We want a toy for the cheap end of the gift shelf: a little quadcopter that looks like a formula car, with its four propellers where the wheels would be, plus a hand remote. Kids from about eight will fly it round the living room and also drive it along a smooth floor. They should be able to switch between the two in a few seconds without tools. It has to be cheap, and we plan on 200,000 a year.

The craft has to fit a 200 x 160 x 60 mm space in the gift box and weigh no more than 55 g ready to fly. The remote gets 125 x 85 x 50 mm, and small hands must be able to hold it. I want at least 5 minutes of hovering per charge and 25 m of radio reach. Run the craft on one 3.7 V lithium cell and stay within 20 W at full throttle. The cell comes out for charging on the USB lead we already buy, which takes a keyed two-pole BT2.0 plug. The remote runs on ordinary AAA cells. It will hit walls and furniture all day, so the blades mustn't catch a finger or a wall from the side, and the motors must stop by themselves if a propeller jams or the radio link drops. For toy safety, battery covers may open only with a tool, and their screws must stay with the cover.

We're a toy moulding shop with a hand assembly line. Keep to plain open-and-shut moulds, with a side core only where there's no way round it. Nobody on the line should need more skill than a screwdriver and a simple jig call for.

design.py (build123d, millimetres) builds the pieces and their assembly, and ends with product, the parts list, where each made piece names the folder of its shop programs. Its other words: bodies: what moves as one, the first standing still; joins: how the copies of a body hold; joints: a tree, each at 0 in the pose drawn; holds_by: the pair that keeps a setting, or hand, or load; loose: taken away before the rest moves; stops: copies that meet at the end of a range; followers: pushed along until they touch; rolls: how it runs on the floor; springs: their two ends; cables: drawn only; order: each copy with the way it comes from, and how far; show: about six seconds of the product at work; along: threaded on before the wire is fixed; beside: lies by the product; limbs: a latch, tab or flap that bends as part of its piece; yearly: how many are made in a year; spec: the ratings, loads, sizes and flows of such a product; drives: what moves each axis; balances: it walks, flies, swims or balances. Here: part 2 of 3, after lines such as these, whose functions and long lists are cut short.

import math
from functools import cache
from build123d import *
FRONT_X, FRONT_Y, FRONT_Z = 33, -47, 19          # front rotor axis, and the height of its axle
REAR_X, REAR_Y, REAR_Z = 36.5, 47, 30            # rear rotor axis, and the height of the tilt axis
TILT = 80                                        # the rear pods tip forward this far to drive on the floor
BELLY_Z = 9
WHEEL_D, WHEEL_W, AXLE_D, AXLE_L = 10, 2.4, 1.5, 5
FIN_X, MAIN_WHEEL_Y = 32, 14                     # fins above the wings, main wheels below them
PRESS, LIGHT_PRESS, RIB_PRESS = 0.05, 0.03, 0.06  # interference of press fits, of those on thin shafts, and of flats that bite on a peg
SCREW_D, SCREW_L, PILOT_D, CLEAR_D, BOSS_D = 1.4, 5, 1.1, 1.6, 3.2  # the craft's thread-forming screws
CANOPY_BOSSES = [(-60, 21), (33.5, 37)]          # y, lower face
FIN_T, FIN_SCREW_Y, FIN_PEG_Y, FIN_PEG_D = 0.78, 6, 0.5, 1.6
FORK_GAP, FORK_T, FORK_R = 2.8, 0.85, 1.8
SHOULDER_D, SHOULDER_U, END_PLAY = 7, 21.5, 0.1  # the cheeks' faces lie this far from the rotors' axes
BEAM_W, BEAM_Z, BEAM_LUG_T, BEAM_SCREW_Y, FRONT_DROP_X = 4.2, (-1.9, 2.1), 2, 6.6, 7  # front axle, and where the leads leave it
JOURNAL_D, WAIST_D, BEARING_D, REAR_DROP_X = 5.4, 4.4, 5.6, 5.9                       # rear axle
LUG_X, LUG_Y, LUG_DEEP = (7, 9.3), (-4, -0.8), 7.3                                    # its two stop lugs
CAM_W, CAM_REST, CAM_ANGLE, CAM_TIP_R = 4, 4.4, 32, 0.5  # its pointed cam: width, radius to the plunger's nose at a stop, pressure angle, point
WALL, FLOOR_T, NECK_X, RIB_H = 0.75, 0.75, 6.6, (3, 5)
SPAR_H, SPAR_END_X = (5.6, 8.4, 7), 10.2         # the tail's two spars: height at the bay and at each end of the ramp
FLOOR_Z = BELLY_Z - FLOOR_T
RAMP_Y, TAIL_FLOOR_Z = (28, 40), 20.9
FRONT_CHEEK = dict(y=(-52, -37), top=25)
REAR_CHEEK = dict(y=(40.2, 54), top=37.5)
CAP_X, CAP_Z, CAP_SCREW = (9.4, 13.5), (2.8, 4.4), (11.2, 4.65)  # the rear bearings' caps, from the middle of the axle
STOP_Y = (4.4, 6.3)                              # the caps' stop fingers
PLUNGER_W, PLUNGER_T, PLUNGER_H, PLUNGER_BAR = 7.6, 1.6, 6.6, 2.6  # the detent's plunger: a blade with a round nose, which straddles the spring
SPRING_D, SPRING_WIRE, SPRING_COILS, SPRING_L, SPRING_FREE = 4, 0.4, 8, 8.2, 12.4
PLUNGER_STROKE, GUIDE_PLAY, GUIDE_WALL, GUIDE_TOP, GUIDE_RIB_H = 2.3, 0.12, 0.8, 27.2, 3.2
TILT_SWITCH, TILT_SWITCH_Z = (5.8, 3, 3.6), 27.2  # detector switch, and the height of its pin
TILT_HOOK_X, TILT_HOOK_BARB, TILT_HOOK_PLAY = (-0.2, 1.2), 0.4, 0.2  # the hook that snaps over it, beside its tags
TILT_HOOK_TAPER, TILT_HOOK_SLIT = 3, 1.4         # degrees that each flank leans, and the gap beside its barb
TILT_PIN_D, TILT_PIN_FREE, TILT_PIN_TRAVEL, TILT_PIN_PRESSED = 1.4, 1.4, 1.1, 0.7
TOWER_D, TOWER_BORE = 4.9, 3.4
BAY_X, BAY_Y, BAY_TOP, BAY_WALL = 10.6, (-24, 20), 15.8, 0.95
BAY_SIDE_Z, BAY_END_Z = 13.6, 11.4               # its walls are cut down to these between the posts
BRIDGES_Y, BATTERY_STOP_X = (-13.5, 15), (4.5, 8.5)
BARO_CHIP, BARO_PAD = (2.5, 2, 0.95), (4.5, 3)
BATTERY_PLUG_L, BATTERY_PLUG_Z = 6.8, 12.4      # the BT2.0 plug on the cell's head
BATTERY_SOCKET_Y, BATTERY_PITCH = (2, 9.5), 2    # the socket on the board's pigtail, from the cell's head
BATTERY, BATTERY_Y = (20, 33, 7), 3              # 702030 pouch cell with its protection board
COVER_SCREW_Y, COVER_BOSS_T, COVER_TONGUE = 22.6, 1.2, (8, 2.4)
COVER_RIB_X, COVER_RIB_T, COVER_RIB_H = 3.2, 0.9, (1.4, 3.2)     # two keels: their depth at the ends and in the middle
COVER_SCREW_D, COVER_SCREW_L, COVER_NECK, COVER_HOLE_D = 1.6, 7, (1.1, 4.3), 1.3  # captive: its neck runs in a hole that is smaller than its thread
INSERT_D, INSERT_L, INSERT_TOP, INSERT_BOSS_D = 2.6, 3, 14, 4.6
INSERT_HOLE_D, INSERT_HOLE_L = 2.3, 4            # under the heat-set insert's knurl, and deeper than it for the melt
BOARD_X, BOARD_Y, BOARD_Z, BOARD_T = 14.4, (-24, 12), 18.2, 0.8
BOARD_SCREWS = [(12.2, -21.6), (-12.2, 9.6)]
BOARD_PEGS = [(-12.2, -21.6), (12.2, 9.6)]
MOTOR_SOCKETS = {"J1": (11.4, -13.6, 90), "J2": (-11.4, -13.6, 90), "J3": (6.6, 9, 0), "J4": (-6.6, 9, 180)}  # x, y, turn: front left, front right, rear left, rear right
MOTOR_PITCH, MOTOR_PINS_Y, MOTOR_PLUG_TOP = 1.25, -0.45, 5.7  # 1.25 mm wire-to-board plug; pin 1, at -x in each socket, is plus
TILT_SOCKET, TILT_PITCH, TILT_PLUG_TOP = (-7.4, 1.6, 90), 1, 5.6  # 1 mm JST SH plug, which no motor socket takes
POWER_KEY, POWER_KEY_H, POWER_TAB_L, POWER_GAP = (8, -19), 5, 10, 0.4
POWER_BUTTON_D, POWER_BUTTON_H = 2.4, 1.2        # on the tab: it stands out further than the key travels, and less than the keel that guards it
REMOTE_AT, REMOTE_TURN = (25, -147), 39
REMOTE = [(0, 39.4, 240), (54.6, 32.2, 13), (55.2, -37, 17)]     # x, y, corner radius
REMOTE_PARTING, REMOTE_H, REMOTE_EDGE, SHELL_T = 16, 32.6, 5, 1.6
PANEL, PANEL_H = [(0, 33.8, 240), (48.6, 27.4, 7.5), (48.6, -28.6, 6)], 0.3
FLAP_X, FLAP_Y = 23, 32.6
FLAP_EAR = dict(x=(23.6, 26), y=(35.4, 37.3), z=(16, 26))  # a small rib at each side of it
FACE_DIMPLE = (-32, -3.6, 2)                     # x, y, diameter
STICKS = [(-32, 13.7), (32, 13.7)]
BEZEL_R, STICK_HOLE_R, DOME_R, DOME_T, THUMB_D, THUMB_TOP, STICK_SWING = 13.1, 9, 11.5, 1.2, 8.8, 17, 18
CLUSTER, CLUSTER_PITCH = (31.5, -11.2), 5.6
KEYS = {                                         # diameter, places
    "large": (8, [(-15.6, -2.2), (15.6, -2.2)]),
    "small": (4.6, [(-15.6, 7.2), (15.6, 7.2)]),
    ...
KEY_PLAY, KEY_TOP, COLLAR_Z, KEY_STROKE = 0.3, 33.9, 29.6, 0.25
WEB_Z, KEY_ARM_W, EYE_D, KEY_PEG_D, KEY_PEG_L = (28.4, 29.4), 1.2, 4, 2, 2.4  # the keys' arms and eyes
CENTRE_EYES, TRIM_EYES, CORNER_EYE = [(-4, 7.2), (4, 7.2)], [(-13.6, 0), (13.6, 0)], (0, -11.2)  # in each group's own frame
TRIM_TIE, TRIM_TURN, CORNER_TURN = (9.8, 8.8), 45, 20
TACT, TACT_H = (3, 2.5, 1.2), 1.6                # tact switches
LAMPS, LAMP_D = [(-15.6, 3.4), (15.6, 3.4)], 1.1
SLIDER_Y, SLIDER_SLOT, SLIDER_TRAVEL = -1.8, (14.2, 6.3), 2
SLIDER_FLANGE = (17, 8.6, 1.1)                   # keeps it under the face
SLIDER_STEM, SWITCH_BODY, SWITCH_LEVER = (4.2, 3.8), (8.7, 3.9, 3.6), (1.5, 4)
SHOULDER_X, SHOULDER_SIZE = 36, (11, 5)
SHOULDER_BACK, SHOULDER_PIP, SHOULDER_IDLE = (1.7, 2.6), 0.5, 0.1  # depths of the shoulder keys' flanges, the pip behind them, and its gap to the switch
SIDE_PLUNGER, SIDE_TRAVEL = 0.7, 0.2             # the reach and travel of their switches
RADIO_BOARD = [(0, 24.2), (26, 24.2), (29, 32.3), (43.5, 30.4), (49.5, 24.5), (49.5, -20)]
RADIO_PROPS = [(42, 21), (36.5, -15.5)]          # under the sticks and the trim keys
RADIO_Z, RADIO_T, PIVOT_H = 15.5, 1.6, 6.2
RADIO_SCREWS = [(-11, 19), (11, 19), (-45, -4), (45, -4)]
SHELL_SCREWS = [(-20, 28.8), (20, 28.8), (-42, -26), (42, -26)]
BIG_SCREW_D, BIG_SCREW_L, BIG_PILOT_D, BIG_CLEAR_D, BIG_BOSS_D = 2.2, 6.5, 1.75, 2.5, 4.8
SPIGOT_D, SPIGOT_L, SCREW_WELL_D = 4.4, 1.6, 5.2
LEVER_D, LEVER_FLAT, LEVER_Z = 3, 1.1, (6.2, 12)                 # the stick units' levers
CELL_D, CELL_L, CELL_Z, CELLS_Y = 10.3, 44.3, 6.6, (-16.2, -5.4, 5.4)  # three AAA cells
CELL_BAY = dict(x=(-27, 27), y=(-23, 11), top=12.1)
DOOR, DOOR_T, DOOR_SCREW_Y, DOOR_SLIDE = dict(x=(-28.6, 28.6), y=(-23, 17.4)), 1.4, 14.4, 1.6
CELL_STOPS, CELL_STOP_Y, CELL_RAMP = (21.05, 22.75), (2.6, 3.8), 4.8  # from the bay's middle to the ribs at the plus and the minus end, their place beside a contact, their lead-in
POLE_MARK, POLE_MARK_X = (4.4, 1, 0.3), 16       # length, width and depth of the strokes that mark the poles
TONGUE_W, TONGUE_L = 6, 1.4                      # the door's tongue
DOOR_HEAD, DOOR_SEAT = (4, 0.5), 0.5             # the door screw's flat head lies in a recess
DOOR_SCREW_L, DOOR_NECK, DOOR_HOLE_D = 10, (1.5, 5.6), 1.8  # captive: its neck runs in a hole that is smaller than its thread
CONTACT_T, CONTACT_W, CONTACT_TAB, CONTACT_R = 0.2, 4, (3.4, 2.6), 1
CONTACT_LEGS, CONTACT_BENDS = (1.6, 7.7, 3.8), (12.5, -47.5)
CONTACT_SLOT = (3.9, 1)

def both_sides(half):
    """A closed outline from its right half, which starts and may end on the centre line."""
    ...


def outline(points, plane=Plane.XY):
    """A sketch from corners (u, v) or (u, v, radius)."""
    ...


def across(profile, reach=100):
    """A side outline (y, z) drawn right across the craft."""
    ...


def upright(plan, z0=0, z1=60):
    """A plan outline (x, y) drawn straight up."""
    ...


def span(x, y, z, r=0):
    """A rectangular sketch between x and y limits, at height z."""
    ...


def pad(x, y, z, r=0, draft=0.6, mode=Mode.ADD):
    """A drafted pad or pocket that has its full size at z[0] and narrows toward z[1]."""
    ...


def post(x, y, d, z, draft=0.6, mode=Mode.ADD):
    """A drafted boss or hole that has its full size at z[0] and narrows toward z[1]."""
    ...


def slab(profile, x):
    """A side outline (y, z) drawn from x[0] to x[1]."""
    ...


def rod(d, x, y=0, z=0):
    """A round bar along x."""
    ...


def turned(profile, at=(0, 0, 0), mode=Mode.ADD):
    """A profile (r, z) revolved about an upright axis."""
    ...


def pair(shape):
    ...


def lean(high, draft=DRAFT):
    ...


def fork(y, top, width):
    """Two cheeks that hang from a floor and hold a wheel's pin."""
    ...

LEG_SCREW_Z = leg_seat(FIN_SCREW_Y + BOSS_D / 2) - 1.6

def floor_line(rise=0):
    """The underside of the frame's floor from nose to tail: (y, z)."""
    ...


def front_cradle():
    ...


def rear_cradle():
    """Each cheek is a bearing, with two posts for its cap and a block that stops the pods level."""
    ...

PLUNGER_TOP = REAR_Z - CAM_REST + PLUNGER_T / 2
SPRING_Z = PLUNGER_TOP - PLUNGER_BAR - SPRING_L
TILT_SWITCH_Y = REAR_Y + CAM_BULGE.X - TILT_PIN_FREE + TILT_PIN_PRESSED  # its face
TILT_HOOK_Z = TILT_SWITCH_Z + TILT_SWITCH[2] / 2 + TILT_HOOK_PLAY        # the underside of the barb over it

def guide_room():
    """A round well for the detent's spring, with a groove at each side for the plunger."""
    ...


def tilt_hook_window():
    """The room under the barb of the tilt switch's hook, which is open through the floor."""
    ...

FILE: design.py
def detent_guide():
    """The plunger's guide, which stands through the tail's floor, and ahead of it the tilt switch's pocket with its hook."""
    w, t = PLUNGER_W / 2 + GUIDE_PLAY + GUIDE_WALL + 0.12, PLUNGER_T / 2 + GUIDE_PLAY + GUIDE_WALL + 0.12
    (wide, long, high), parting, face = TILT_SWITCH, TAIL_FLOOR_Z - FLOOR_T / 2, TILT_SWITCH_Y
    side, back, seat, foot = (wide - PRESS) / 2, face - long, TILT_SWITCH_Z - high / 2, TAIL_FLOOR_Z - 3.5
    root = [x + way * lean(TILT_HOOK_Z - foot, TILT_HOOK_TAPER) for x, way in zip(TILT_HOOK_X, (-1, 1))]
    with BuildPart() as guide:
        for end, grooved in ((GUIDE_TOP, GUIDE_TOP), (SPRING_Z - GUIDE_WALL, SPRING_Z + 1.6 - GUIDE_WALL)):
            post(0, REAR_Y, SPRING_D + 0.7 + 2 * GUIDE_WALL, (parting, end))
            pad((-w, w), (REAR_Y - t, REAR_Y + t), (parting, grooved), r=0.6)
        reach = REAR_X - SHOULDER_U - 0.3  # a rib under the floor takes the spring's push out to the cheeks
        add(Solid.extrude(outline(both_sides([(reach, parting), (reach, parting - 1), (w - 0.5, parting - GUIDE_RIB_H)]), Plane.XZ.offset(-REAR_Y - GUIDE_WALL / 2)), (0, -GUIDE_WALL, 0)))
        pad((-CAM_W / 2 - 0.35, CAM_W / 2 + 0.35), (REAR_Y - 4, REAR_Y + 4), (GUIDE_TOP, PLUNGER_TOP - PLUNGER_BAR - 0.1), mode=Mode.SUBTRACT)
    with BuildPart() as hook:
        add(slab([(back - GUIDE_WALL - 2 * lean(TILT_HOOK_Z - foot), foot), (back, foot), (back, TILT_HOOK_Z), (back + TILT_HOOK_BARB, TILT_HOOK_Z),
                  (back + TILT_HOOK_BARB, TILT_HOOK_Z + 0.3), (back - 0.1, TILT_HOOK_Z + 1.2), (back - GUIDE_WALL, TILT_HOOK_Z + 1.2)], root))
        pad(root, (back - 3, back + 3), (foot, TILT_HOOK_Z + 2), draft=TILT_HOOK_TAPER, mode=Mode.INTERSECT)
    with BuildPart() as pocket:
        pad((-side - GUIDE_WALL - 0.1, side + GUIDE_WALL + 0.1), (back - GUIDE_WALL - 0.1, face + GUIDE_WALL + 0.1), (foot, TILT_SWITCH_Z + 0.2))
        pad((-side, side), (back + PRESS / 2, face - PRESS / 2), (seat, seat + high), draft=0, mode=Mode.SUBTRACT)
        pad((-CAM_W / 2 - 0.35, CAM_W / 2 + 0.35), (back + 0.1, face + 2), (seat + high, TAIL_FLOOR_Z - 4), mode=Mode.SUBTRACT)
        pad((TILT_HOOK_X[0] - TILT_HOOK_SLIT, TILT_HOOK_X[1] + TILT_HOOK_SLIT), (back - 2, back + 1), (seat + high, TAIL_FLOOR_Z - 4), mode=Mode.SUBTRACT)
        add(hook.part)
        add(across([*floor_line(FLOOR_T / 2), (100, 0), (-100, 0)]), mode=Mode.SUBTRACT)
    return [guide.part, pocket.part]


def pilot(x, y, z, way=-1):
    """A thread-forming screw's hole, with its lead-in."""
    r, deep = PILOT_D / 2, SCREW_L
    return turned([(0, 0), (r + 0.2, 0), (r, way * 0.2), (r - lean(deep, 0.5), way * deep), (0, way * deep)], (x, y, z), Mode.SUBTRACT)


def tower_foot(y):
    return FLOOR_Z + max(y - TOWER_D / 2 - RAMP_Y[0], 0)


def rib_section(x, y, z, high):
    """A rib whose outer face is at x, on a floor whose underside is at z."""
    return outline([(x - 1.1, z + 0.4), (x, z + 0.4), (x - 0.09, z + high), (x - 1.01, z + high)], Plane.XZ.offset(-y)).outer_wire()


BATTERY_HEAD = BATTERY_Y - BATTERY[1] / 2


def make_frame():
    """Floor, two cradles, detent guide, battery bay, board posts and nose fork; only the cheeks show."""
    front, rear = FRONT_X - SHOULDER_U, REAR_X - SHOULDER_U
    wall, top = BAY_X + BAY_WALL, BAY_TOP + 0.9
    plan = both_sides([(0, -63.5), (3, -63.5), (4.5, -54), (front, FRONT_CHEEK["y"][0]), (front, FRONT_CHEEK["y"][1]), (NECK_X, -36), (wall + 0.1, BAY_Y[0] - BAY_WALL), (rear + 0.1, -23), (rear + 0.1, -20),
                       (wall + 0.3, -17), (wall + 0.3, 6), (14.2, 8), (14.2, 11.2), (wall + 0.3, 13), (wall + 0.3, BAY_Y[1]), (SPAR_END_X + 0.1, RAMP_Y[1]),
                       (rear, REAR_CHEEK["y"][0]), (rear, REAR_CHEEK["y"][1]), (9.4, REAR_CHEEK["y"][1]), (6.5, REAR_Y + 3.4)])
    # The bay's side walls run on as two ribs to the nose, and as two spars to the rear bearings' posts.
    spar_x = lambda y: wall - 0.05 + (SPAR_END_X - wall + 0.05) * (y - BAY_Y[1]) / (RAMP_Y[1] - BAY_Y[1])
    spar = zip((BAY_Y[1] - 0.5, *RAMP_Y, RAMP_Y[1] + 1.8), (FLOOR_Z, FLOOR_Z, *[TAIL_FLOOR_Z - FLOOR_T] * 2), (*SPAR_H, SPAR_H[-1]))
    ribs = [Solid.make_loft([rib_section(*row) for row in run], ruled=True) for run in (
        [(NECK_X - 0.35, FRONT_CHEEK["y"][1] - 0.5, FLOOR_Z, RIB_H[0]), (wall - 0.1, BAY_Y[0] + 0.2, FLOOR_Z, RIB_H[1])], [(spar_x(y), y, z, high) for y, z, high in spar])]
    with BuildPart() as frame:
        add(across([*floor_line(), *reversed(floor_line(FLOOR_T))]))
        add(upright(plan), mode=Mode.INTERSECT)
        add([one for rib in ribs for one in pair(rib)])
        # Battery bay, open to the belly, with two bridges under the board.
        pad((-wall, wall), (BAY_Y[0] - BAY_WALL, BAY_Y[1] + BAY_WALL), (BELLY_Z, top), r=1.5)
        pad((-BAY_X + 1.5, BAY_X - 1.5), (BAY_Y[0] - 3, BAY_Y[1] + 3), (top, BAY_END_Z), draft=10, mode=Mode.SUBTRACT)
        for d, places in ((BOSS_D + 0.2, BOARD_SCREWS), (BOSS_D - 0.8, BOARD_PEGS)):
            for x, y in places:
                post(x, y, d, (BELLY_Z, BOARD_Z))
        post(0, COVER_SCREW_Y, INSERT_BOSS_D, (BELLY_Z, INSERT_TOP))
        pad((-BAY_X - 0.1, BAY_X + 0.1), (BAY_Y[0] - 0.1, BAY_Y[1] + 0.1), (FLOOR_Z, top), r=0.8, mode=Mode.SUBTRACT)
        pad((-wall - 1, wall + 1), (BRIDGES_Y[0] + 1.8, BOARD_Y[1] - 5.4), (top, BAY_SIDE_Z), draft=10, mode=Mode.SUBTRACT)
        for y in BRIDGES_Y:
            pad((-BAY_X - 0.4, BAY_X + 0.4), (y - 1.3, y + 1.3), (BAY_TOP, top), draft=0)
        for side in (1, -1):  # these stop the cell at each side of its plug
            pad([side * x for x in BATTERY_STOP_X], (BRIDGES_Y[0] - 1.3, BATTERY_HEAD - 0.25), (BAY_TOP, BAY_TOP - 2.8), draft=0)
        pad((-COVER_TONGUE[0] / 2 - 0.5, COVER_TONGUE[0] / 2 + 0.5), (BAY_Y[0] - 2, BAY_Y[0] + 1), (top, BELLY_Z), draft=1, mode=Mode.SUBTRACT)
        # The brass insert is pressed in hot from above, so that the cover's screw draws it further into its boss.
        turned([(0, 0), (INSERT_D / 2 + 0.05, 0), (INSERT_HOLE_D / 2, -0.3), (INSERT_HOLE_D / 2, -INSERT_HOLE_L), (0, -INSERT_HOLE_L)], (0, COVER_SCREW_Y, INSERT_TOP), Mode.SUBTRACT)
        post(0, COVER_SCREW_Y, COVER_SCREW_D + 0.3, (INSERT_TOP - INSERT_HOLE_L, FLOOR_Z), mode=Mode.SUBTRACT)
        for x, y in BOARD_SCREWS:
            pilot(x, y, BOARD_Z)
        for x, y in BOARD_PEGS:
            post(x, y, CLEAR_D - 0.1, (BOARD_Z, BOARD_Z + 1.4), 4)
        add([*front_cradle(), *rear_cradle()])
        for way in (1, -1):
            post(0, FRONT_Y + way * BEAM_SCREW_Y, BOSS_D + 0.1, (BELLY_Z, FRONT_Z + BEAM_Z[0]))
            pilot(0, FRONT_Y + way * BEAM_SCREW_Y, FRONT_Z + BEAM_Z[0])
        # Hollow towers for the canopy's screws.
        for y, seat in CANOPY_BOSSES:
            post(0, y, TOWER_D, (tower_foot(y), seat))
            post(0, y, TOWER_BORE, (tower_foot(y), seat - 1), mode=Mode.SUBTRACT)
            post(0, y, CLEAR_D, (seat - 1, seat), 0, Mode.SUBTRACT)
        add(across([*floor_line(), (100, 0), (-100, 0)]), mode=Mode.SUBTRACT)
        add(upright(both_sides([(3.6, FRONT_CHEEK["y"][1] + 0.5, 1.5), (7, BAY_Y[0] - 4, 1.5)]), FLOOR_Z, BELLY_Z), mode=Mode.SUBTRACT)
        pad((-8.2, 8.2), (COVER_SCREW_Y + 2.8, CANOPY_BOSSES[1][0] - 3.2), (4, TAIL_FLOOR_Z), r=1, draft=0, mode=Mode.SUBTRACT)
        for side in (1, -1):
            pad((side * 4, side * 8.2), (CANOPY_BOSSES[1][0] - 0.7, RAMP_Y[1] + 0.4), (4, TAIL_FLOOR_Z), r=1, draft=0, mode=Mode.SUBTRACT)
        for side in (1, -1):  # the rear posts are cored from below
            for way in (1, -1):
                post(side * CAP_SCREW[0], REAR_Y + way * CAP_SCREW[1], CLEAR_D, (TAIL_FLOOR_Z - FLOOR_T - 0.1, REAR_Z + CAP_Z[0] - SCREW_L - 1), mode=Mode.SUBTRACT)
        add(detent_guide())
        add([guide_room(), tilt_hook_window()], mode=Mode.SUBTRACT)
        for side in (1, -1):
            pad((side * 3.6, side * 8.8), (FRONT_Y - 3, FRONT_Y + 7.4), (BELLY_Z, FLOOR_Z), r=1.5, draft=0, mode=Mode.SUBTRACT)
        # Nose wheel.
        add(fork(FRONT_Y, FLOOR_Z, 7.6))
        pad((-FORK_GAP / 2, FORK_GAP / 2), (FRONT_Y - 4.4, FRONT_Y + 4.4), (FLOOR_Z - 1, BELLY_Z), draft=0, mode=Mode.SUBTRACT)
    return frame.part


def make_bearing_cap():
    """Closes a rear bearing and takes the plunger's push; its hind finger stops the tipped pods. The origin is the axle's middle."""
    (inner, outer), (low, top), (x, y), a = CAP_X, CAP_Z, CAP_SCREW, math.radians(TILT)
    tab, arm, end, ear = REAR_X - SHOULDER_U - 0.15, BEARING_D / 2 - 0.1, STOP_Y[1], LUG_X[0]
    half = [(inner, 3.3), (ear, 3.7), (ear, end), (outer, end, 1), (outer, arm), (tab, arm)]
    with BuildPart() as finger:
        pad((ear, LUG_X[1]), STOP_Y, (low, -4))
        add(across([(v, (LUG_Y[1] - lean(v) - v * math.cos(a)) / math.sin(a)) for v in (3, 8)] + [(8, -5), (3, -5)]), mode=Mode.SUBTRACT)
    with BuildPart() as part:
        extrude(outline([*half, *((p[0], -p[1], *p[2:]) for p in reversed(half))], Plane.XY.offset(low)), amount=top - low)
        pad((tab - 1, tab), (-arm, arm), (top, REAR_CHEEK["top"] - REAR_Z))
        add([finger.part, finger.part.mirror(Plane.XZ)])
        for way in (1, -1):
            post(x, way * y, CLEAR_D, (low, top), 0, Mode.SUBTRACT)
    return part.part


def make_detent_plunger():
    """A blade that stands on the spring, with a tongue in its coils and a leg in each groove of the guide; the origin is the top of its nose."""
    w, r, leg, tongue = PLUNGER_W / 2, PLUNGER_T / 2, SPRING_D / 2 + 0.3, SPRING_D / 2 - SPRING_WIRE - 0.3
    with BuildPart() as plunger:
        add(Solid.extrude(outline(both_sides([(w, 1), (w, 0.4 - PLUNGER_H), (w - 0.4, -PLUNGER_H), (leg, -PLUNGER_H), (leg, -PLUNGER_BAR), (tongue, -PLUNGER_BAR),
                                              (tongue - 0.3, -PLUNGER_BAR - 2.4)]), Plane.XZ.offset(-r)), (0, -PLUNGER_T, 0)))
        add(slab(both_sides([(r, -PLUNGER_H - 1), (r, 0, r - 0.01)]), (-w - 1, w + 1)), mode=Mode.INTERSECT)
    return plunger.part


def make_detent_spring():
    """Holds the pods on either stop, and is light enough that a finger on one guard ring turns them over."""
    with BuildPart() as spring:
        turned([(SPRING_D / 2 - SPRING_WIRE, 0), (SPRING_D / 2, 0), (SPRING_D / 2, SPRING_L), (SPRING_D / 2 - SPRING_WIRE, SPRING_L)])
    return spring.part


def make_belly_cover():
    """Closes the battery bay: a tongue at the front, a captive screw at the back, two keels between them, and a springy tab with a button over the power key."""
    low, edge, (x, y), (wide, reach) = FLOOR_Z - WALL, BAY_X + 1, POWER_KEY, COVER_TONGUE
    front, back, root, lug = BAY_Y[0] + 0.1, COVER_SCREW_Y + 2.4, y + POWER_TAB_L, COVER_RIB_X + COVER_RIB_T / 2
    with BuildPart() as keel:
        add(slab([(front + 0.2, low + 0.1), (front + 0.2, low - COVER_RIB_H[0], 1), (-8, low - COVER_RIB_H[1], 20), (10, low - COVER_RIB_H[1], 20),
                  (back - 1, low - COVER_RIB_H[0], 1), (back - 1, low + 0.1)], (0, edge)))
        pad((lug - COVER_RIB_T, lug), (front - 1, back), (low + 0.1, low - 4), mode=Mode.INTERSECT)
    with BuildPart() as cover:
        extrude(outline(both_sides([(edge, front, 1), (edge, BAY_Y[1] + 1, 1), (lug + 1.6, BAY_Y[1] + 1), (lug + 0.2, back, 1)]), Plane.XY.offset(low)), amount=WALL)
        add(pair(keel.part))
        pad((0.3 - lug, lug - 0.3), (COVER_SCREW_Y - 2, COVER_SCREW_Y + 1.9), (low, FLOOR_Z - COVER_BOSS_T))
        add(slab([(front, FLOOR_Z), (front + 1.1, FLOOR_Z), (front + 1.1, BELLY_Z + 0.9), (front - reach, BELLY_Z + 0.9), (front - reach, BELLY_Z + 0.3),
                  (front - reach + 0.5, BELLY_Z + 0.05), (front, BELLY_Z + 0.05)], (-wide / 2, wide / 2)))
        for side in (1, -1):  # lips that locate it beside the battery's plug
            pad((side * (BAY_X - 0.85), side * (BAY_X - 0.05)), (front + 1, front + 2.2), (FLOOR_Z, FLOOR_Z + 1.2), draft=3)
            for k in range(3):  # vents
                extrude(span(sorted((side * (lug + 1.3), side * (edge - 1.7))), (9 * k - 6.6, 9 * k + 0.9), low, 1.5), amount=WALL, mode=Mode.SUBTRACT)
        for k in range(3):
            extrude(span((COVER_RIB_T + 0.5 - lug, lug - COVER_RIB_T - 0.5), (12 * k - 17, 12 * k - 7), low, 1.5), amount=WALL, mode=Mode.SUBTRACT)
        extrude(span((1.7 - edge, -lug - 1.3), (y - 1.5, root + 0.9), low, 1.5), amount=WALL, mode=Mode.SUBTRACT)
        extrude(outline([(x - 2.4, root), (x - 2.4, y - 2.4), (x + 2.4, y - 2.4), (x + 2.4, root), (x + 1.4, root), (x + 1.4, y - 1.4), (x - 1.4, y - 1.4),
                         (x - 1.4, root)], Plane.XY.offset(low)), amount=WALL, mode=Mode.SUBTRACT)
        post(x, y, 2, (FLOOR_Z, BOARD_Z - POWER_KEY_H - POWER_GAP), 1)
        post(x, y, POWER_BUTTON_D, (low, low - POWER_BUTTON_H), 5)
        fillet(cover.edges(Select.LAST).sort_by(Axis.Z)[0], 0.4)
        post(0, COVER_SCREW_Y, COVER_HOLE_D, (FLOOR_Z - COVER_BOSS_T, FLOOR_Z), 0, Mode.SUBTRACT)
    return cover.part


# ---------------------------------------------------------------- craft: electrics and standard parts
def make_flight_board():
    with BuildPart() as board:
        extrude(span((-BOARD_X, BOARD_X), BOARD_Y, 0, 1.5), amount=BOARD_T)
        with Locations(*BOARD_SCREWS, *BOARD_PEGS):
            Hole(CLEAR_D / 2)
    return board.part


def make_barometer():
    w, l, h = BARO_CHIP
    with BuildPart() as chip:
        pad((-w / 2, w / 2), (-l / 2, l / 2), (0, h), draft=0)
    return chip.part


def make_barometer_pad():
    side, high = BARO_PAD
    with BuildPart() as foam:
        extrude(span((-side / 2, side / 2), (-side / 2, side / 2), 0, 0.5), amount=high)
    return foam.part


def make_battery():
    w, l, h = BATTERY
    with BuildPart() as cell:
        pad((-w / 2, w / 2), (-l / 2, l / 2), (0, h), draft=0)
        fillet(cell.edges().filter_by(Axis.Y), 1.2)
    return cell.part


def make_motor_socket():
    with BuildPart() as socket:
        pad((-2.1, 2.1), (-1.6, 1.6), (0, 4.2), draft=0)
        pad((-1.65, 1.65), (-1.15, 1.15), (1.2, 4.2), draft=0, mode=Mode.SUBTRACT)
        pad((-0.6, 0.6), (1, 1.6), (1.2, 4.2), draft=0, mode=Mode.SUBTRACT)
    return socket.part


def make_motor_plug():
    with BuildPart() as plug:
        pad((-1.65 - LIGHT_PRESS / 2, 1.65 + LIGHT_PRESS / 2), (-1.15 - LIGHT_PRESS / 2, 1.15 + LIGHT_PRESS / 2), (1.2, MOTOR_PLUG_TOP), draft=0)
        pad((-0.5, 0.5), (1, 1.55), (1.6, MOTOR_PLUG_TOP), draft=0)
        pad((-2.1, 2.1), (-1.3, 1.3), (MOTOR_PLUG_TOP - 0.8, MOTOR_PLUG_TOP), draft=0)
    return plug.part


def make_battery_plug():
    """BT2.0, soldered to the protection board at the cell's head, which is its origin; it points to -y."""
    with BuildPart() as plug:
        pad((-2.3 - LIGHT_PRESS / 2, 2.3 + LIGHT_PRESS / 2), (-BATTERY_PLUG_L, 0), (-1.7 - LIGHT_PRESS / 2, 1.7 + LIGHT_PRESS / 2), draft=0)
        pad((-0.5, 0.5), (0.6 - BATTERY_PLUG_L, 0), (1.6, 2.3), draft=0)
    return plug.part


def make_battery_socket():
    """It hangs on the board's pigtail, and has grooves for the fingertips."""
    mouth, end = (-v for v in BATTERY_SOCKET_Y)
    with BuildPart() as socket:
        pad((-2.9, 2.9), (end, mouth), (-2.4, 2.4), draft=0)
        pad((-2.3, 2.3), (-BATTERY_PLUG_L, mouth), (-1.7, 1.7), draft=0, mode=Mode.SUBTRACT)
        pad((-0.6, 0.6), (-BATTERY_PLUG_L, mouth), (1.6, 2.4), draft=0, mode=Mode.SUBTRACT)
        for side in (1, -1):
            for k in (0, 1):
                pad((side * 2.6, side * 2.9), (end + 0.6 + 1.2 * k, end + 1.2 + 1.2 * k), (-2.4, 2.4), draft=0, mode=Mode.SUBTRACT)
    return socket.part


def make_tilt_switch():
    """Its origin is the middle of the face from which its pin stands out toward +y."""
    w, l, h = TILT_SWITCH
    with BuildPart() as case:
        pad((-w / 2, w / 2), (-l, 0), (-h / 2, h / 2), draft=0)
        pad((-1.15, 1.15), (-0.9 - TILT_PIN_TRAVEL, -0.4), (-1.15, 1.15), draft=0, mode=Mode.SUBTRACT)
        add(rod(TILT_PIN_D + 0.1, (-1, 0)).rotate(Axis.Z, 90), mode=Mode.SUBTRACT)
    return case.part


def make_tilt_switch_pin():
    """Its origin is on the switch's face when it stands right out."""
    with BuildPart() as pin:
        pad((-1.1, 1.1), (-0.9, -0.4), (-1.1, 1.1), draft=0)
        add(rod(TILT_PIN_D, (-0.4, TILT_PIN_FREE)).rotate(Axis.Z, 90))
        fillet(pin.faces().sort_by(Axis.Y)[-1].edges(), 0.4)
    return pin.part


def make_tilt_socket():
    with BuildPart() as socket:
        pad((-2, 2), (-1.45, 1.45), (0, 4.25), draft=0)
        pad((-1.5, 1.5), (-0.95, 0.95), (1.2, 4.25), draft=0, mode=Mode.SUBTRACT)
        pad((-0.5, 0.5), (0.8, 1.45), (1.2, 4.25), draft=0, mode=Mode.SUBTRACT)
    return socket.part


def make_tilt_plug():
    with BuildPart() as plug:
        pad((-1.5 - LIGHT_PRESS / 2, 1.5 + LIGHT_PRESS / 2), (-0.95 - LIGHT_PRESS / 2, 0.95 + LIGHT_PRESS / 2), (1.2, TILT_PLUG_TOP), draft=0)
        pad((-0.4, 0.4), (0.8, 1.4), (1.6, TILT_PLUG_TOP), draft=0)
        pad((-2, 2), (-1.1, 1.1), (TILT_PLUG_TOP - 0.8, TILT_PLUG_TOP), draft=0)
    return plug.part


def cross_recess(d, top, floor):
    for x, y in ((0.5 * d, 0.11 * d), (0.11 * d, 0.5 * d)):
        pad((-x, x), (-y, y), (top, floor), draft=0, mode=Mode.SUBTRACT)


def tapping_screw(d, length):
    """A pan-head screw for plastics, with its cross recess."""
    head, high = 0.95 * d, 0.83 * d
    with BuildPart() as screw:
        turned([(0, -length), (0.1 * d, -length), (d / 2, 0.8 * d - length), (d / 2, 0), (head, 0), (head, 0.58 * high), (0.7 * head, high), (0, high)])
        cross_recess(d, high, 0.45 * high)
    return screw.part


def make_screw():
    return tapping_screw(SCREW_D, SCREW_L)


def make_cover_screw():
    r, (neck, long) = COVER_SCREW_D / 2, COVER_NECK
    with BuildPart() as screw:
        turned([(0, -COVER_SCREW_L), (r - 0.2, -COVER_SCREW_L), (r, 0.2 - COVER_SCREW_L), (r, -long), (neck / 2, -long), (neck / 2, 0), (2 * r, 0), (2 * r, 0.6), (1.3 * r, 1.3), (0, 1.3)])
        cross_recess(COVER_SCREW_D, 1.3, 0.55)
    return screw.part


def make_insert():
    with BuildPart() as insert:
        turned([(COVER_SCREW_D / 2, -INSERT_L), (INSERT_D / 2, -INSERT_L), (INSERT_D / 2, 0), (COVER_SCREW_D / 2, 0)])
    return insert.part


def make_axle_pin():
    with BuildPart() as pin:
        Cylinder(AXLE_D / 2, AXLE_L, align=(Align.CENTER, Align.CENTER, Align.MIN))
        chamfer(pin.edges().filter_by(GeomType.CIRCLE), 0.15)
    return pin.part


# ---------------------------------------------------------------- remote
FACE_Z, RADIO_TOP = REMOTE_H - SHELL_T, RADIO_Z + RADIO_T        # the face's underside, the board's top
PIVOT_Z, SCREW_SEAT_Z = RADIO_TOP + PIVOT_H, REMOTE_PARTING - SPIGOT_L - SHELL_T
TOP_SLOPE = math.degrees(math.atan2(REMOTE[0][1] - REMOTE[1][1], REMOTE[1][0]))
SHOULDER_Y = REMOTE[0][1] - SHOULDER_X * math.tan(math.radians(TOP_SLOPE))
SHOULDER_Z = REMOTE_PARTING + SHOULDER_SIZE[1] / 2
# The shoulder keys' own z points out of the top edge.
SHOULDERS = [Pos(side * SHOULDER_X, SHOULDER_Y, SHOULDER_Z) * Rot(0, 0, -side * TOP_SLOPE) * Rot(-90, 0, 0) for side in (-1, 1)]
CORNERS = [Pos(x, y) * Rot(0, 0, math.copysign(CORNER_TURN, x)) for x, y in KEYS["corner"][1]]
TRIM = Pos(*CLUSTER) * Rot(0, 0, TRIM_TURN)
KEY_PEGS = [*(Pos(*eye) for eye in CENTRE_EYES), *(TRIM * Pos(*eye) for eye in TRIM_EYES), *(place * Pos(*CORNER_EYE) for place in CORNERS)]

SIDE_SWITCHES = [Pos(side * SHOULDER_X, SHOULDER_Y, RADIO_TOP) * Rot(0, 0, -side * TOP_SLOPE) * Pos(0, -SHOULDER_BACK[1] - SHOULDER_PIP - SHOULDER_IDLE - SIDE_PLUNGER - TACT[1] / 2, 0) for side in (-1, 1)]


@cache
def tub(way, inset=0):
    """Half of the remote's outside, from the parting toward the face (1) or the back (-1), less an inset."""
    deep = (REMOTE_H - REMOTE_PARTING if way > 0 else REMOTE_PARTING) - inset
    with BuildPart() as half:
        with BuildSketch(Plane.XY.offset(REMOTE_PARTING)):
            add(outline(both_sides(REMOTE)))
            if inset:
                offset(amount=-inset)
        extrude(amount=way * deep, taper=1)
        fillet(half.faces().sort_by(Axis.Z)[-1 if way > 0 else 0].edges(), REMOTE_EDGE - inset)
    return half.part


def big_pilot(x, y, z, deep):
    r = BIG_PILOT_D / 2
    return turned([(0, 0), (r + 0.35, 0), (r, 0.35), (r - lean(deep, 0.5), deep), (0, deep)], (x, y, z), Mode.SUBTRACT)


def make_front_shell():
    top = REMOTE_H + PANEL_H
    with BuildPart() as flap:  # the raised panel in the middle of the top edge
        add(tub(1, -PANEL_H))
        add(upright(both_sides([(0, FLAP_Y + 1.6, 120), (FLAP_X, FLAP_Y - 1, 1.5), (FLAP_X, 50)])), mode=Mode.INTERSECT)
    with BuildPart() as shell:
        add([tub(1), flap.part])
        for side in (1, -1):
            pad([side * x for x in FLAP_EAR["x"]], FLAP_EAR["y"], FLAP_EAR["z"], r=0.7, draft=1)
        extrude(outline(both_sides(PANEL), Plane.XY.offset(REMOTE_H - 0.5)), amount=PANEL_H + 0.5)
        add(tub(1, SHELL_T), mode=Mode.SUBTRACT)
        for x, y in STICKS:
            turned([(STICK_HOLE_R, REMOTE_H), (BEZEL_R, REMOTE_H), (BEZEL_R, top + 0.2), (BEZEL_R - 1.5, top + 1.1, 0.4), (BEZEL_R - 2.1, top + 1.1, 0.4), (STICK_HOLE_R, top)], (x, y, 0))
            turned([(0, FACE_Z), (STICK_HOLE_R + 0.3, FACE_Z), (STICK_HOLE_R, FACE_Z + 0.4), (STICK_HOLE_R, top + 2), (0, top + 2)], (x, y, 0), Mode.SUBTRACT)
        for d, places in KEYS.values():
            for x, y in places:
                post(x, y, d + 2 * KEY_PLAY + 2.3, (FACE_Z + 0.2, COLLAR_Z), 1)
        for d, places in KEYS.values():
            for x, y in places:
                post(x, y, d + 2 * KEY_PLAY, (COLLAR_Z, top + 1), mode=Mode.SUBTRACT)
        for x, y, _ in (at.position for at in KEY_PEGS):
            post(x, y, EYE_D - 0.6, (FACE_Z + 0.2, WEB_Z[1]), 1)
            post(x, y, KEY_PEG_D, (WEB_Z[1], WEB_Z[1] - KEY_PEG_L), 0)
        post(*FACE_DIMPLE, (top, top - 0.2), 0, Mode.SUBTRACT)
        for x, y in LAMPS:
            post(x, y, LAMP_D, (COLLAR_Z, top), 0, Mode.SUBTRACT)
        with BuildSketch(Plane.XY.offset(FACE_Z)):
            with Locations((0, SLIDER_Y)):
                SlotOverall(*SLIDER_SLOT)
        extrude(amount=top - FACE_Z, mode=Mode.SUBTRACT)
        for x, y in SHELL_SCREWS:  # these bosses end in spigots that are a push fit in the rear shell's posts
            post(x, y, SPIGOT_D, (REMOTE_PARTING + 0.5, REMOTE_PARTING - SPIGOT_L), 0)
        for places, z, foot in ((RADIO_SCREWS, RADIO_TOP, RADIO_TOP), (SHELL_SCREWS, REMOTE_PARTING + 0.2, REMOTE_PARTING - SPIGOT_L)):
            for x, y in places:
                post(x, y, BIG_BOSS_D, (FACE_Z + 0.2, z))
                big_pilot(x, y, foot, FACE_Z - foot)
        w, high = SHOULDER_SIZE[0] / 2 + KEY_PLAY, SHOULDER_SIZE[1] + 0.4
        notch = Solid.extrude(outline([(-w - 0.2, high / 2 + 1), (-w, -high / 2, 1), (w, -high / 2, 1), (w + 0.2, high / 2 + 1)], Plane.XY.offset(-3)), (0, 0, 5))
        add([place * notch for place in SHOULDERS], mode=Mode.SUBTRACT)
    return shell.part


def cell_stop(stop, y):
    """Two ribs beside a contact that stop the cell's can and lead it in. At the plus end they stand 0.2 ahead of the free contact, so that only a cell's pip reaches it."""
    end, top, foot = CELL_BAY["x"][1] + 0.5, CELL_BAY["top"] + 0.2, DOOR_T + 0.25
    with BuildPart() as ribs:
        for way in (1, -1):
            pad((15, end + 1), [y + way * v for v in CELL_STOP_Y], (top, foot))
        side = [(stop - lean(top - foot - CELL_RAMP), top), (stop, foot + CELL_RAMP), (min(stop + CELL_RAMP, end - 0.2), foot), (end, foot), (end, top)]
        add(Solid.extrude(outline(side, Plane.XZ.offset(-y - 5)), (0, -10, 0)), mode=Mode.INTERSECT)
    return ribs.part


def make_rear_shell():
    (x0, x1), (y0, y1), top = CELL_BAY.values()
    wall, ledge, spigot, floor = 1.4, DOOR_T + 0.05, (SPIGOT_D - PRESS) / 2, REMOTE_PARTING - SPIGOT_L
    recess = (DOOR["y"][0], DOOR["y"][1] + DOOR_SLIDE)
    with BuildPart() as posts:
        for x, y in SHELL_SCREWS:
            post(x, y, SCREW_WELL_D + 2.6, (0, REMOTE_PARTING))
        for x, y in both_sides(RADIO_PROPS):
            post(x, y, 2.6, (0, RADIO_Z))
        add(tub(-1, 0.5), mode=Mode.INTERSECT)
    with BuildPart() as shell:
        add(tub(-1))
        add(tub(-1, SHELL_T), mode=Mode.SUBTRACT)
        add(posts.part)
        pad((DOOR["x"][0] - wall, DOOR["x"][1] + wall), (y0, recess[1] + wall), (1, ledge + wall), r=2)
        pad((x0 - wall, x1 + wall), (y0 - wall, y1 + wall), (1, top + wall), r=2)
        post(0, DOOR_SCREW_Y, BIG_BOSS_D, (ledge + 1, DOOR_SCREW_L + 2.6))
        pad(DOOR["x"], recess, (0, ledge), r=1.5, draft=0, mode=Mode.SUBTRACT)
        pad((x0, x1), (y0, y1), (0, top), r=0.8, mode=Mode.SUBTRACT)
        post(0, DOOR_SCREW_Y, BIG_CLEAR_D + 0.1, (ledge, DOOR_SEAT + DOOR_NECK[1]), mode=Mode.SUBTRACT)  # the undone screw's thread lies free in here
        big_pilot(0, DOOR_SCREW_Y, DOOR_SEAT + DOOR_NECK[1], DOOR_SCREW_L - DOOR_NECK[1] + 0.7)
        pad((-TONGUE_W / 2 - 1.2, TONGUE_W / 2 + 1.2), (y0 - 2, y0 + 1.4), (top + wall, SHELL_T), mode=Mode.SUBTRACT)
        for a, b in zip(CELLS_Y, CELLS_Y[1:]):
            pad((-19, 19), ((a + b) / 2 - 0.6, (a + b) / 2 + 0.6), (top, CELL_Z + 2.4), draft=1)
        (long, wide, deep), (plus, minus) = (v / 2 for v in POLE_MARK), CELL_STOPS
        for k, y in enumerate(CELLS_Y):
            pole = (-1) ** k  # the side of the plus end
            for side, stop in ((pole, plus), (-pole, minus)):
                add(pair(cell_stop(stop, y))[side < 0])
                # The contacts hang from the board through these.
                pad((side * (CELL_L / 2 - 1.6), side * (CELL_L / 2 + 3.4)), (y - CELL_STOP_Y[0] + 0.1, y + CELL_STOP_Y[0] - 0.1), (top, top + wall), r=0.5, draft=0, mode=Mode.SUBTRACT)
            for x, u, v in ((pole * POLE_MARK_X, long, wide), (pole * POLE_MARK_X, wide, long), (-pole * POLE_MARK_X, long, wide)):
                pad((x - u, x + u), (y - v, y + v), (top, top + 2 * deep), draft=0, mode=Mode.SUBTRACT)
        for x, y in SHELL_SCREWS:
            turned([(0, -1), (SCREW_WELL_D / 2 + lean(1), -1), (SCREW_WELL_D / 2 - lean(SCREW_SEAT_Z), SCREW_SEAT_Z), (BIG_CLEAR_D / 2, SCREW_SEAT_Z), (BIG_CLEAR_D / 2, floor), (spigot, floor),
                    (spigot, REMOTE_PARTING - 0.3), (spigot + 0.6, REMOTE_PARTING + 0.3), (0, REMOTE_PARTING + 0.3)], (x, y, 0), Mode.SUBTRACT)
    return shell.part


def make_cell_door():
    (x0, x1), (y0, y1) = DOOR.values()
    front = y0 + 0.15
    with BuildPart() as door:
        extrude(span((x0 + 0.15, x1 - 0.15), (front, y1), 0.05, 1.5), amount=DOOR_T)
        add(slab([(front, DOOR_T), (front + 1.2, DOOR_T), (front + 1.2, SHELL_T + 1.3), (front - TONGUE_L, SHELL_T + 1.3), (front - TONGUE_L, SHELL_T + 0.4),
                  (front - TONGUE_L + 0.5, SHELL_T + 0.05), (front, SHELL_T + 0.05)], (-TONGUE_W / 2, TONGUE_W / 2)))
        turned([(0, 0), (DOOR_HEAD[0] / 2 + 0.1, 0), (DOOR_HEAD[0] / 2 + 0.1, DOOR_SEAT), (DOOR_HOLE_D / 2, DOOR_SEAT), (DOOR_HOLE_D / 2, 4), (0, 4)], (0, DOOR_SCREW_Y, 0), Mode.SUBTRACT)
    return door.part


def key(d, x=0, y=0):
    """A round key, hollow if it is large, with a stem that ends just above its tact switch."""
    r, stem, foot, (low, high) = d / 2, 1.1, RADIO_TOP + TACT_H + KEY_STROKE, WEB_Z
    dish = min(r - 0.6, 0.9)
    core = [(stem + 0.05, KEY_TOP - 1.3), (r - 1.08, KEY_TOP - 1.3), (r - 1, low)] if r > 2.5 else []
    return turned([(0, foot), (stem - lean(low - foot), foot), (stem, low), *core, (r, low), (r, high), (r - lean(KEY_TOP - high, 1), KEY_TOP, 0.3),
                   (dish, KEY_TOP), (dish - 0.2, KEY_TOP - 0.25), (0, KEY_TOP - 0.25)], (x, y, 0))


def hung(kinds, eyes, frame=Location()):
    """Each key of these kinds as its diameter, its place in the group's frame, and the nearest eye."""
    keys = [(KEYS[kind][0], (frame.inverse() * Pos(*at)).position) for kind in kinds for at in KEYS[kind][1]]
    return [(d, at, min(map(Vector, eyes), key=lambda eye: round((eye - at).length, 3))) for d, at in keys]


def key_group(keys, tie=()):
    """Keys moulded as one: each hangs on an eye by a springy arm, and the eyes' six flats bite on round pegs of the front shell."""
    low, high = WEB_Z
    with BuildPart() as group:
        with BuildSketch(Plane.XY.offset(low)):
            for a, b in (*(k[1:] for k in keys), *zip(map(Vector, tie), map(Vector, tie[1:]))):
                with Locations((a + b) / 2):
                    Rectangle((b - a).length, KEY_ARM_W, math.degrees(math.atan2(b.Y - a.Y, b.X - a.X)))
            for corner in tie[1:-1]:
                with Locations(corner):
                    Circle(KEY_ARM_W * 0.7)
            for d, at, _ in keys:
                with Locations(at):
                    Circle(d / 2 - 0.4, mode=Mode.SUBTRACT)
        extrude(amount=high - low)
        for d, at, _ in keys:
            key(d, at.X, at.Y)
        for x, y in sorted({(eye.X, eye.Y) for _, _, eye in keys}):
            post(x, y, EYE_D, (high, high - KEY_PEG_L), 0)
            with BuildSketch(Plane.XY.offset(high)):
                with Locations((x, y)):
                    RegularPolygon((KEY_PEG_D - RIB_PRESS) / 2, 6, major_radius=False)
            extrude(amount=-KEY_PEG_L, mode=Mode.SUBTRACT)
    return group.part


CENTRE_KEYS, TRIM_KEYS = hung(("large", "small"), CENTRE_EYES), hung(("trim", "centre"), TRIM_EYES, TRIM)
CORNER_KEY = [(KEYS["corner"][0], Vector(0, 0), Vector(CORNER_EYE))]


def make_centre_keys():
    return key_group(CENTRE_KEYS, CENTRE_EYES)


def make_trim_keys():
    return key_group(TRIM_KEYS, [TRIM_EYES[0], (-TRIM_TIE[0], TRIM_TIE[1]), TRIM_TIE, TRIM_EYES[1]])


def make_corner_key():
    return key_group(CORNER_KEY)


def make_shoulder_key():
    w, h = (v / 2 for v in SHOULDER_SIZE)
    back, foot = (-v for v in SHOULDER_BACK)
    with BuildPart() as part:
        pad((-w, w), (-h, h), (back, 1.2), r=1.2, draft=1)
        fillet(part.faces().sort_by(Axis.Z)[-1].edges(), 0.6)
        pad((-w - 0.8, w + 0.8), (-h - 0.6, h + 0.6), (back, foot), r=1, draft=0)
        # The pip reaches over the board's edge to the switch, so the flange stays 0.3 clear of that edge at full stroke.
        pad((-1, 1), (0, SHOULDER_Z - RADIO_TOP - 0.2), (foot, foot - SHOULDER_PIP), draft=10)
        for side in (1, -1):
            pad((side * 1.2, side * (w - 1.2)), (1.2 - h, h - 1.2), (foot, 0), r=0.5, draft=1, mode=Mode.SUBTRACT)
    return part.part


def make_slider():
    """The power slider: its flange runs under the face, and its stem forks the slide switch's lever, which is the origin."""
    (w, l), (long, wide, t), (length, width) = (v / 2 for v in SLIDER_STEM), SLIDER_FLANGE, SLIDER_SLOT
    x, top, under = -SLIDER_TRAVEL / 2, REMOTE_H + PANEL_H + 0.2, FACE_Z - KEY_PLAY
    foot, grip = RADIO_TOP + SWITCH_BODY[2] + 0.8, (SWITCH_LEVER[0] - LIGHT_PRESS) / 2
    with BuildPart() as part:
        with BuildSketch(Plane.XY.offset(under)):
            with Locations((x, 0)):
                SlotOverall(length - SLIDER_TRAVEL - 2 * KEY_PLAY, width - 2 * KEY_PLAY)
        extrude(amount=top - under)
        fillet(part.faces().sort_by(Axis.Z)[-1].edges(), 0.4)
        with BuildSketch(Plane.XY.offset(top)):
            with Locations((x, 0)):
                Ellipse(1.5, 2.1)
        extrude(amount=0.9)
        pad((x - long / 2, x + long / 2), (-wide / 2, wide / 2), (under, under - t), r=2, draft=0)
        pad((-w, w), (-l, l), (under - t, foot), r=0.6)
        for ends in ((x - 4.4, -w - 0.1), (w + 0.1, x + 4.6)):
            pad(ends, (-1.5, 1.5), (under - t, top - 1.3), r=0.4, draft=1, mode=Mode.SUBTRACT)
        pad((-grip, grip), (-grip, grip), (foot, foot + 3), draft=0, mode=Mode.SUBTRACT)
        post(0, 0, 1.2, (foot + 3, under), 0.5, Mode.SUBTRACT)
    return part.part


def make_tact_switch():
    w, l, h = TACT
    with BuildPart() as switch:
        pad((-w / 2, w / 2), (-l / 2, l / 2), (0, h), draft=0)
        post(0, 0, 1.5, (h, TACT_H), 0)
    return switch.part


def make_side_switch():
    """A tact switch that is pressed from +y."""
    w, l, h = TACT
    with BuildPart() as switch:
        pad((-w / 2, w / 2), (-l / 2, l / 2), (0, h), draft=0)
        pad((-1.2, 1.2), (l / 2 - 0.7 - SIDE_TRAVEL, l / 2 - 0.3), (0.15, h - 0.15), draft=0, mode=Mode.SUBTRACT)
        pad((-0.9, 0.9), (l / 2 - 0.3, l / 2), (0.15, h - 0.15), draft=0, mode=Mode.SUBTRACT)
    return switch.part


def make_side_plunger():
    _, l, h = TACT
    with BuildPart() as plunger:
        pad((-1.15, 1.15), (l / 2 - 0.7, l / 2 - 0.3), (0.2, h - 0.2), draft=0)
        pad((-0.85, 0.85), (l / 2 - 0.3, l / 2 + SIDE_PLUNGER), (0.2, h - 0.2), draft=0)
    return plunger.part


def make_slide_switch():
    w, l, h = SWITCH_BODY
    half = (SWITCH_LEVER[0] + SLIDER_TRAVEL) / 2
    with BuildPart() as case:
        pad((-w / 2, w / 2), (-l / 2, l / 2), (0, h), draft=0)
        pad((-half - 1.5, half + 1.5), (-1.35, 1.35), (1.5, h - 0.4), draft=0, mode=Mode.SUBTRACT)
        pad((-half, half), (-0.8, 0.8), (1.5, h), draft=0, mode=Mode.SUBTRACT)
    return case.part


def make_switch_lever():
    half, h = SWITCH_LEVER[0] / 2, SWITCH_BODY[2]
    with BuildPart() as lever:
        pad((-2.1, 2.1), (-1.3, 1.3), (1.55, h - 0.45), draft=0)
        pad((-half, half), (-half, half), (2, h + SWITCH_LEVER[1] - 0.2), draft=0)
    return lever.part


def make_stick_unit():
    """Two-axis potentiometer unit with its centring spring; its origin is the pivot."""
    a = math.radians(STICK_SWING)
    neck = 1.8 / math.cos(a)
    with BuildPart() as case:
        pad((-6.2, 6.2), (-6.2, 6.2), (-PIVOT_H, 3.4), r=0.8, draft=0)
        pad((6.2, 8.9), (-4.2, 4.2), (-PIVOT_H, 2.4), draft=0)
        pad((-4.2, 4.2), (-8.9, -6.2), (-PIVOT_H, 2.4), draft=0)
        Sphere(3.05, mode=Mode.SUBTRACT)
        loft([span((-v, v), (-v, v), z) for z, v in ((0, neck), (4, neck + 4 * math.tan(a)))], ruled=True, mode=Mode.SUBTRACT)
    return case.part


def make_stick_lever():
    with BuildPart() as lever:
        Sphere(3)
        turned([(0, 0), (1.8, 0), (1.8, LEVER_Z[0]), (LEVER_D / 2, LEVER_Z[0]), (LEVER_D / 2, LEVER_Z[1] - 0.3), (LEVER_D / 2 - 0.3, LEVER_Z[1]), (0, LEVER_Z[1])])
        pad((LEVER_FLAT, 2), (-2, 2), (LEVER_Z[0], LEVER_Z[1]), draft=0, mode=Mode.SUBTRACT)
    return lever.part


def make_stick_cap():
    """Dome, stalk and toothed thumb rest; it is pushed onto the lever's flat."""
    thumb, bore, skirt = THUMB_D / 2, (LEVER_D - PRESS) / 2, DOME_R * math.cos(math.radians(70))
    with BuildPart() as part:
        Sphere(DOME_R)
        post(0, 0, THUMB_D + 0.3, (9, THUMB_TOP), 1)
        Sphere(DOME_R - DOME_T, mode=Mode.SUBTRACT)
        pad((-15, 15), (-15, 15), (-15, skirt), draft=0, mode=Mode.SUBTRACT)
        post(0, 0, 5.4, (DOME_R - 1, LEVER_Z[0]), 1)
        turned([(0, LEVER_Z[0]), (bore + 0.1, LEVER_Z[0]), (bore, LEVER_Z[0] + 0.3), (bore, LEVER_Z[0] + 3), (bore - 0.02, LEVER_Z[1]), (bore - 0.3, THUMB_TOP - 2.6), (0, THUMB_TOP - 2.6)], mode=Mode.SUBTRACT)
        pad((LEVER_FLAT, 2), (-1.3, 1.3), (LEVER_Z[0] + 0.4, THUMB_TOP - 2), draft=0)
        turned([(0, THUMB_TOP - 1), (1.2, THUMB_TOP - 0.9), (thumb - 1.5, THUMB_TOP), (0, THUMB_TOP)], mode=Mode.SUBTRACT)
        with BuildSketch(Plane.XY.offset(THUMB_TOP)):
            with PolarLocations(thumb - 0.75, 14):
                Rectangle(1.1, 0.8)
        extrude(amount=0.5)
    return part.part


def make_radio_board():
    with BuildPart() as board:
        extrude(outline(both_sides(RADIO_BOARD)), amount=RADIO_T)
        with Locations(*RADIO_SCREWS):
            Hole(BIG_CLEAR_D / 2)
        with BuildSketch():
            with Locations(*((side * CONTACT_X, y) for side in (1, -1) for y in CELLS_Y)):
                SlotOverall(*CONTACT_SLOT, 90)
        extrude(amount=RADIO_T, mode=Mode.SUBTRACT)
    return board.part


def contact_path():
    """The leaf's middle line in (x, z) from the board's underside: for each run and bend, its points and the normals there."""
    here, heading, radius, out = Vector(0, 0), 0, CONTACT_R + CONTACT_T / 2, []
    side = lambda a: Vector(math.cos(math.radians(a)), math.sin(math.radians(a)))
    for length, bend in zip(CONTACT_LEGS, (*CONTACT_BENDS, 0)):
        end = here + side(heading - 90) * length
        out.append([(here, side(heading)), (end, side(heading))])
        if bend:
            r = math.copysign(radius, bend)
            centre = end + side(heading) * r
            out.append([(centre - side(a) * r, side(a)) for a in (heading, heading + bend / 2, heading + bend)])
            here, heading = out[-1][-1][0], heading + bend
    return out


# The leaf's knee presses on the cell's end.
CONTACT_X = CELL_L / 2 + contact_path()[3][0][0].X + (CONTACT_R + CONTACT_T / 2) * (1 - math.cos(math.radians(CONTACT_BENDS[0]))) + CONTACT_T / 2


def make_cell_contact():
    path = contact_path()
    with BuildPart() as leaf:
        with BuildSketch(Plane.XZ):
            with BuildLine():
                for way in (CONTACT_T / 2, -CONTACT_T / 2):
                    for run in path:
                        points = [p + n * way for p, n in run]
                        Line(*points) if len(points) == 2 else ThreePointArc(*points)
                for p, n in (path[0][0], path[-1][-1]):
                    Line(p + n * CONTACT_T / 2, p - n * CONTACT_T / 2)
            make_face()
        extrude(amount=CONTACT_W / 2, both=True)
        pad((-CONTACT_T / 2, CONTACT_T / 2), (-CONTACT_TAB[0] / 2, CONTACT_TAB[0] / 2), (0, CONTACT_TAB[1]), draft=0)
    return leaf.part


def make_cell():
    r = CELL_D / 2
    with BuildPart() as cell:
        turned([(0, 0), (r, 0, 0.5), (r, CELL_L - 1.2, 0.5), (1.85, CELL_L - 1.2), (1.85, CELL_L), (0, CELL_L)])
    return cell.part


def make_shell_screw():
    return tapping_screw(BIG_SCREW_D, BIG_SCREW_L)


def make_door_screw():
    r, (neck, long), (head, high) = BIG_SCREW_D / 2, DOOR_NECK, DOOR_HEAD
    with BuildPart() as screw:
        turned([(0, -DOOR_SCREW_L), (r - 0.4, -DOOR_SCREW_L), (r, 0.6 - DOOR_SCREW_L), (r, -long), (neck / 2, -long), (neck / 2, 0), (head / 2, 0), (head / 2, high), (0, high)])
        cross_recess(BIG_SCREW_D, high, 0.1)
        cross_recess(neck - 0.5, high, -0.5)
    return screw.part


# ---------------------------------------------------------------- places
FLIP = Rot(180, 0, 0)
# name: place of the pod, sense of rotation (1 anticlockwise from above), socket on the board
ROTORS = {
    "front left": (Pos(FRONT_X, FRONT_Y, FRONT_Z), -1, "J1"),
    "front right": (Pos(-FRONT_X, FRONT_Y, FRONT_Z) * Rot(0, 0, 180), 1, "J2"),
    "rear left": (Pos(REAR_X, REAR_Y, REAR_Z), 1, "J3"),
    "rear right": (Pos(-REAR_X, REAR_Y, REAR_Z) * Rot(0, 0, 180), -1, "J4"),
}
PODS = [place for place, _, _ in ROTORS.values()]
MOTORS = {"Front pods-1": (1, 2), "Rear pods-1": (3, 4)}
PROPELLERS = ["Propeller CW-1", "Propeller CCW-1", "Propeller CCW-2", "Propeller CW-2"]
WHEELS = {"nose wheel": (0, FRONT_Y, WHEEL_D / 2), "left wheel": (FIN_X, MAIN_WHEEL_Y, WHEEL_D / 2), "right wheel": (-FIN_X, MAIN_WHEEL_Y, WHEEL_D / 2)}
BOARD_TOP = BOARD_Z + BOARD_T
SOCKETS = {ref: Pos(x, y, BOARD_TOP) * Rot(0, 0, turn) for ref, (x, y, turn) in MOTOR_SOCKETS.items()}
ON_TILT_SOCKET = Pos(*TILT_SOCKET[:2], BOARD_TOP) * Rot(0, 0, TILT_SOCKET[2])
ON_TILT_SWITCH, ON_BATTERY_HEAD = Pos(0, TILT_SWITCH_Y, TILT_SWITCH_Z), Pos(0, BATTERY_HEAD, BATTERY_PLUG_Z)
SCREWS = [
    *(Pos(0, FRONT_Y + way * BEAM_SCREW_Y, FRONT_Z + BEAM_Z[0] + BEAM_LUG_T) for way in (-1, 1)),                     # 1, 2: front pods
    *(Pos(side * CAP_SCREW[0], REAR_Y + way * CAP_SCREW[1], REAR_Z + CAP_Z[1]) for side in (1, -1) for way in (-1, 1)),  # 3 to 6: bearing caps
    *(Pos(x, y, BOARD_TOP) for x, y in BOARD_SCREWS),                           # 7, 8: board
    *(Pos(side * FIN_X, FIN_SCREW_Y, LEG_SCREW_Z) * FLIP for side in (1, -1)),  # 9, 10: wheel legs and fins
    *(Pos(0, y, seat - 1) * FLIP for y, seat in CANOPY_BOSSES),                 # 11, 12: canopy
]
ON_REMOTE = Pos(*REMOTE_AT, 0) * Rot(0, 0, REMOTE_TURN)
PIVOTS = [ON_REMOTE * Pos(x, y, PIVOT_Z) for x, y in STICKS]


def point(place, *p):
    return [round(v, 3) for v in (place * Pos(*p)).position]


def way(place, *d):
    return [round(v, 5) for v in (place * Pos(*d)).position - place.position]


def copies(name, *numbers):
    return [f"{name}-{n}" for n in numbers]


def put(names, come=(0, 0, 1), travel=20):
    return {"put": [names] if isinstance(names, str) else names, "from": list(come), "travel": travel}
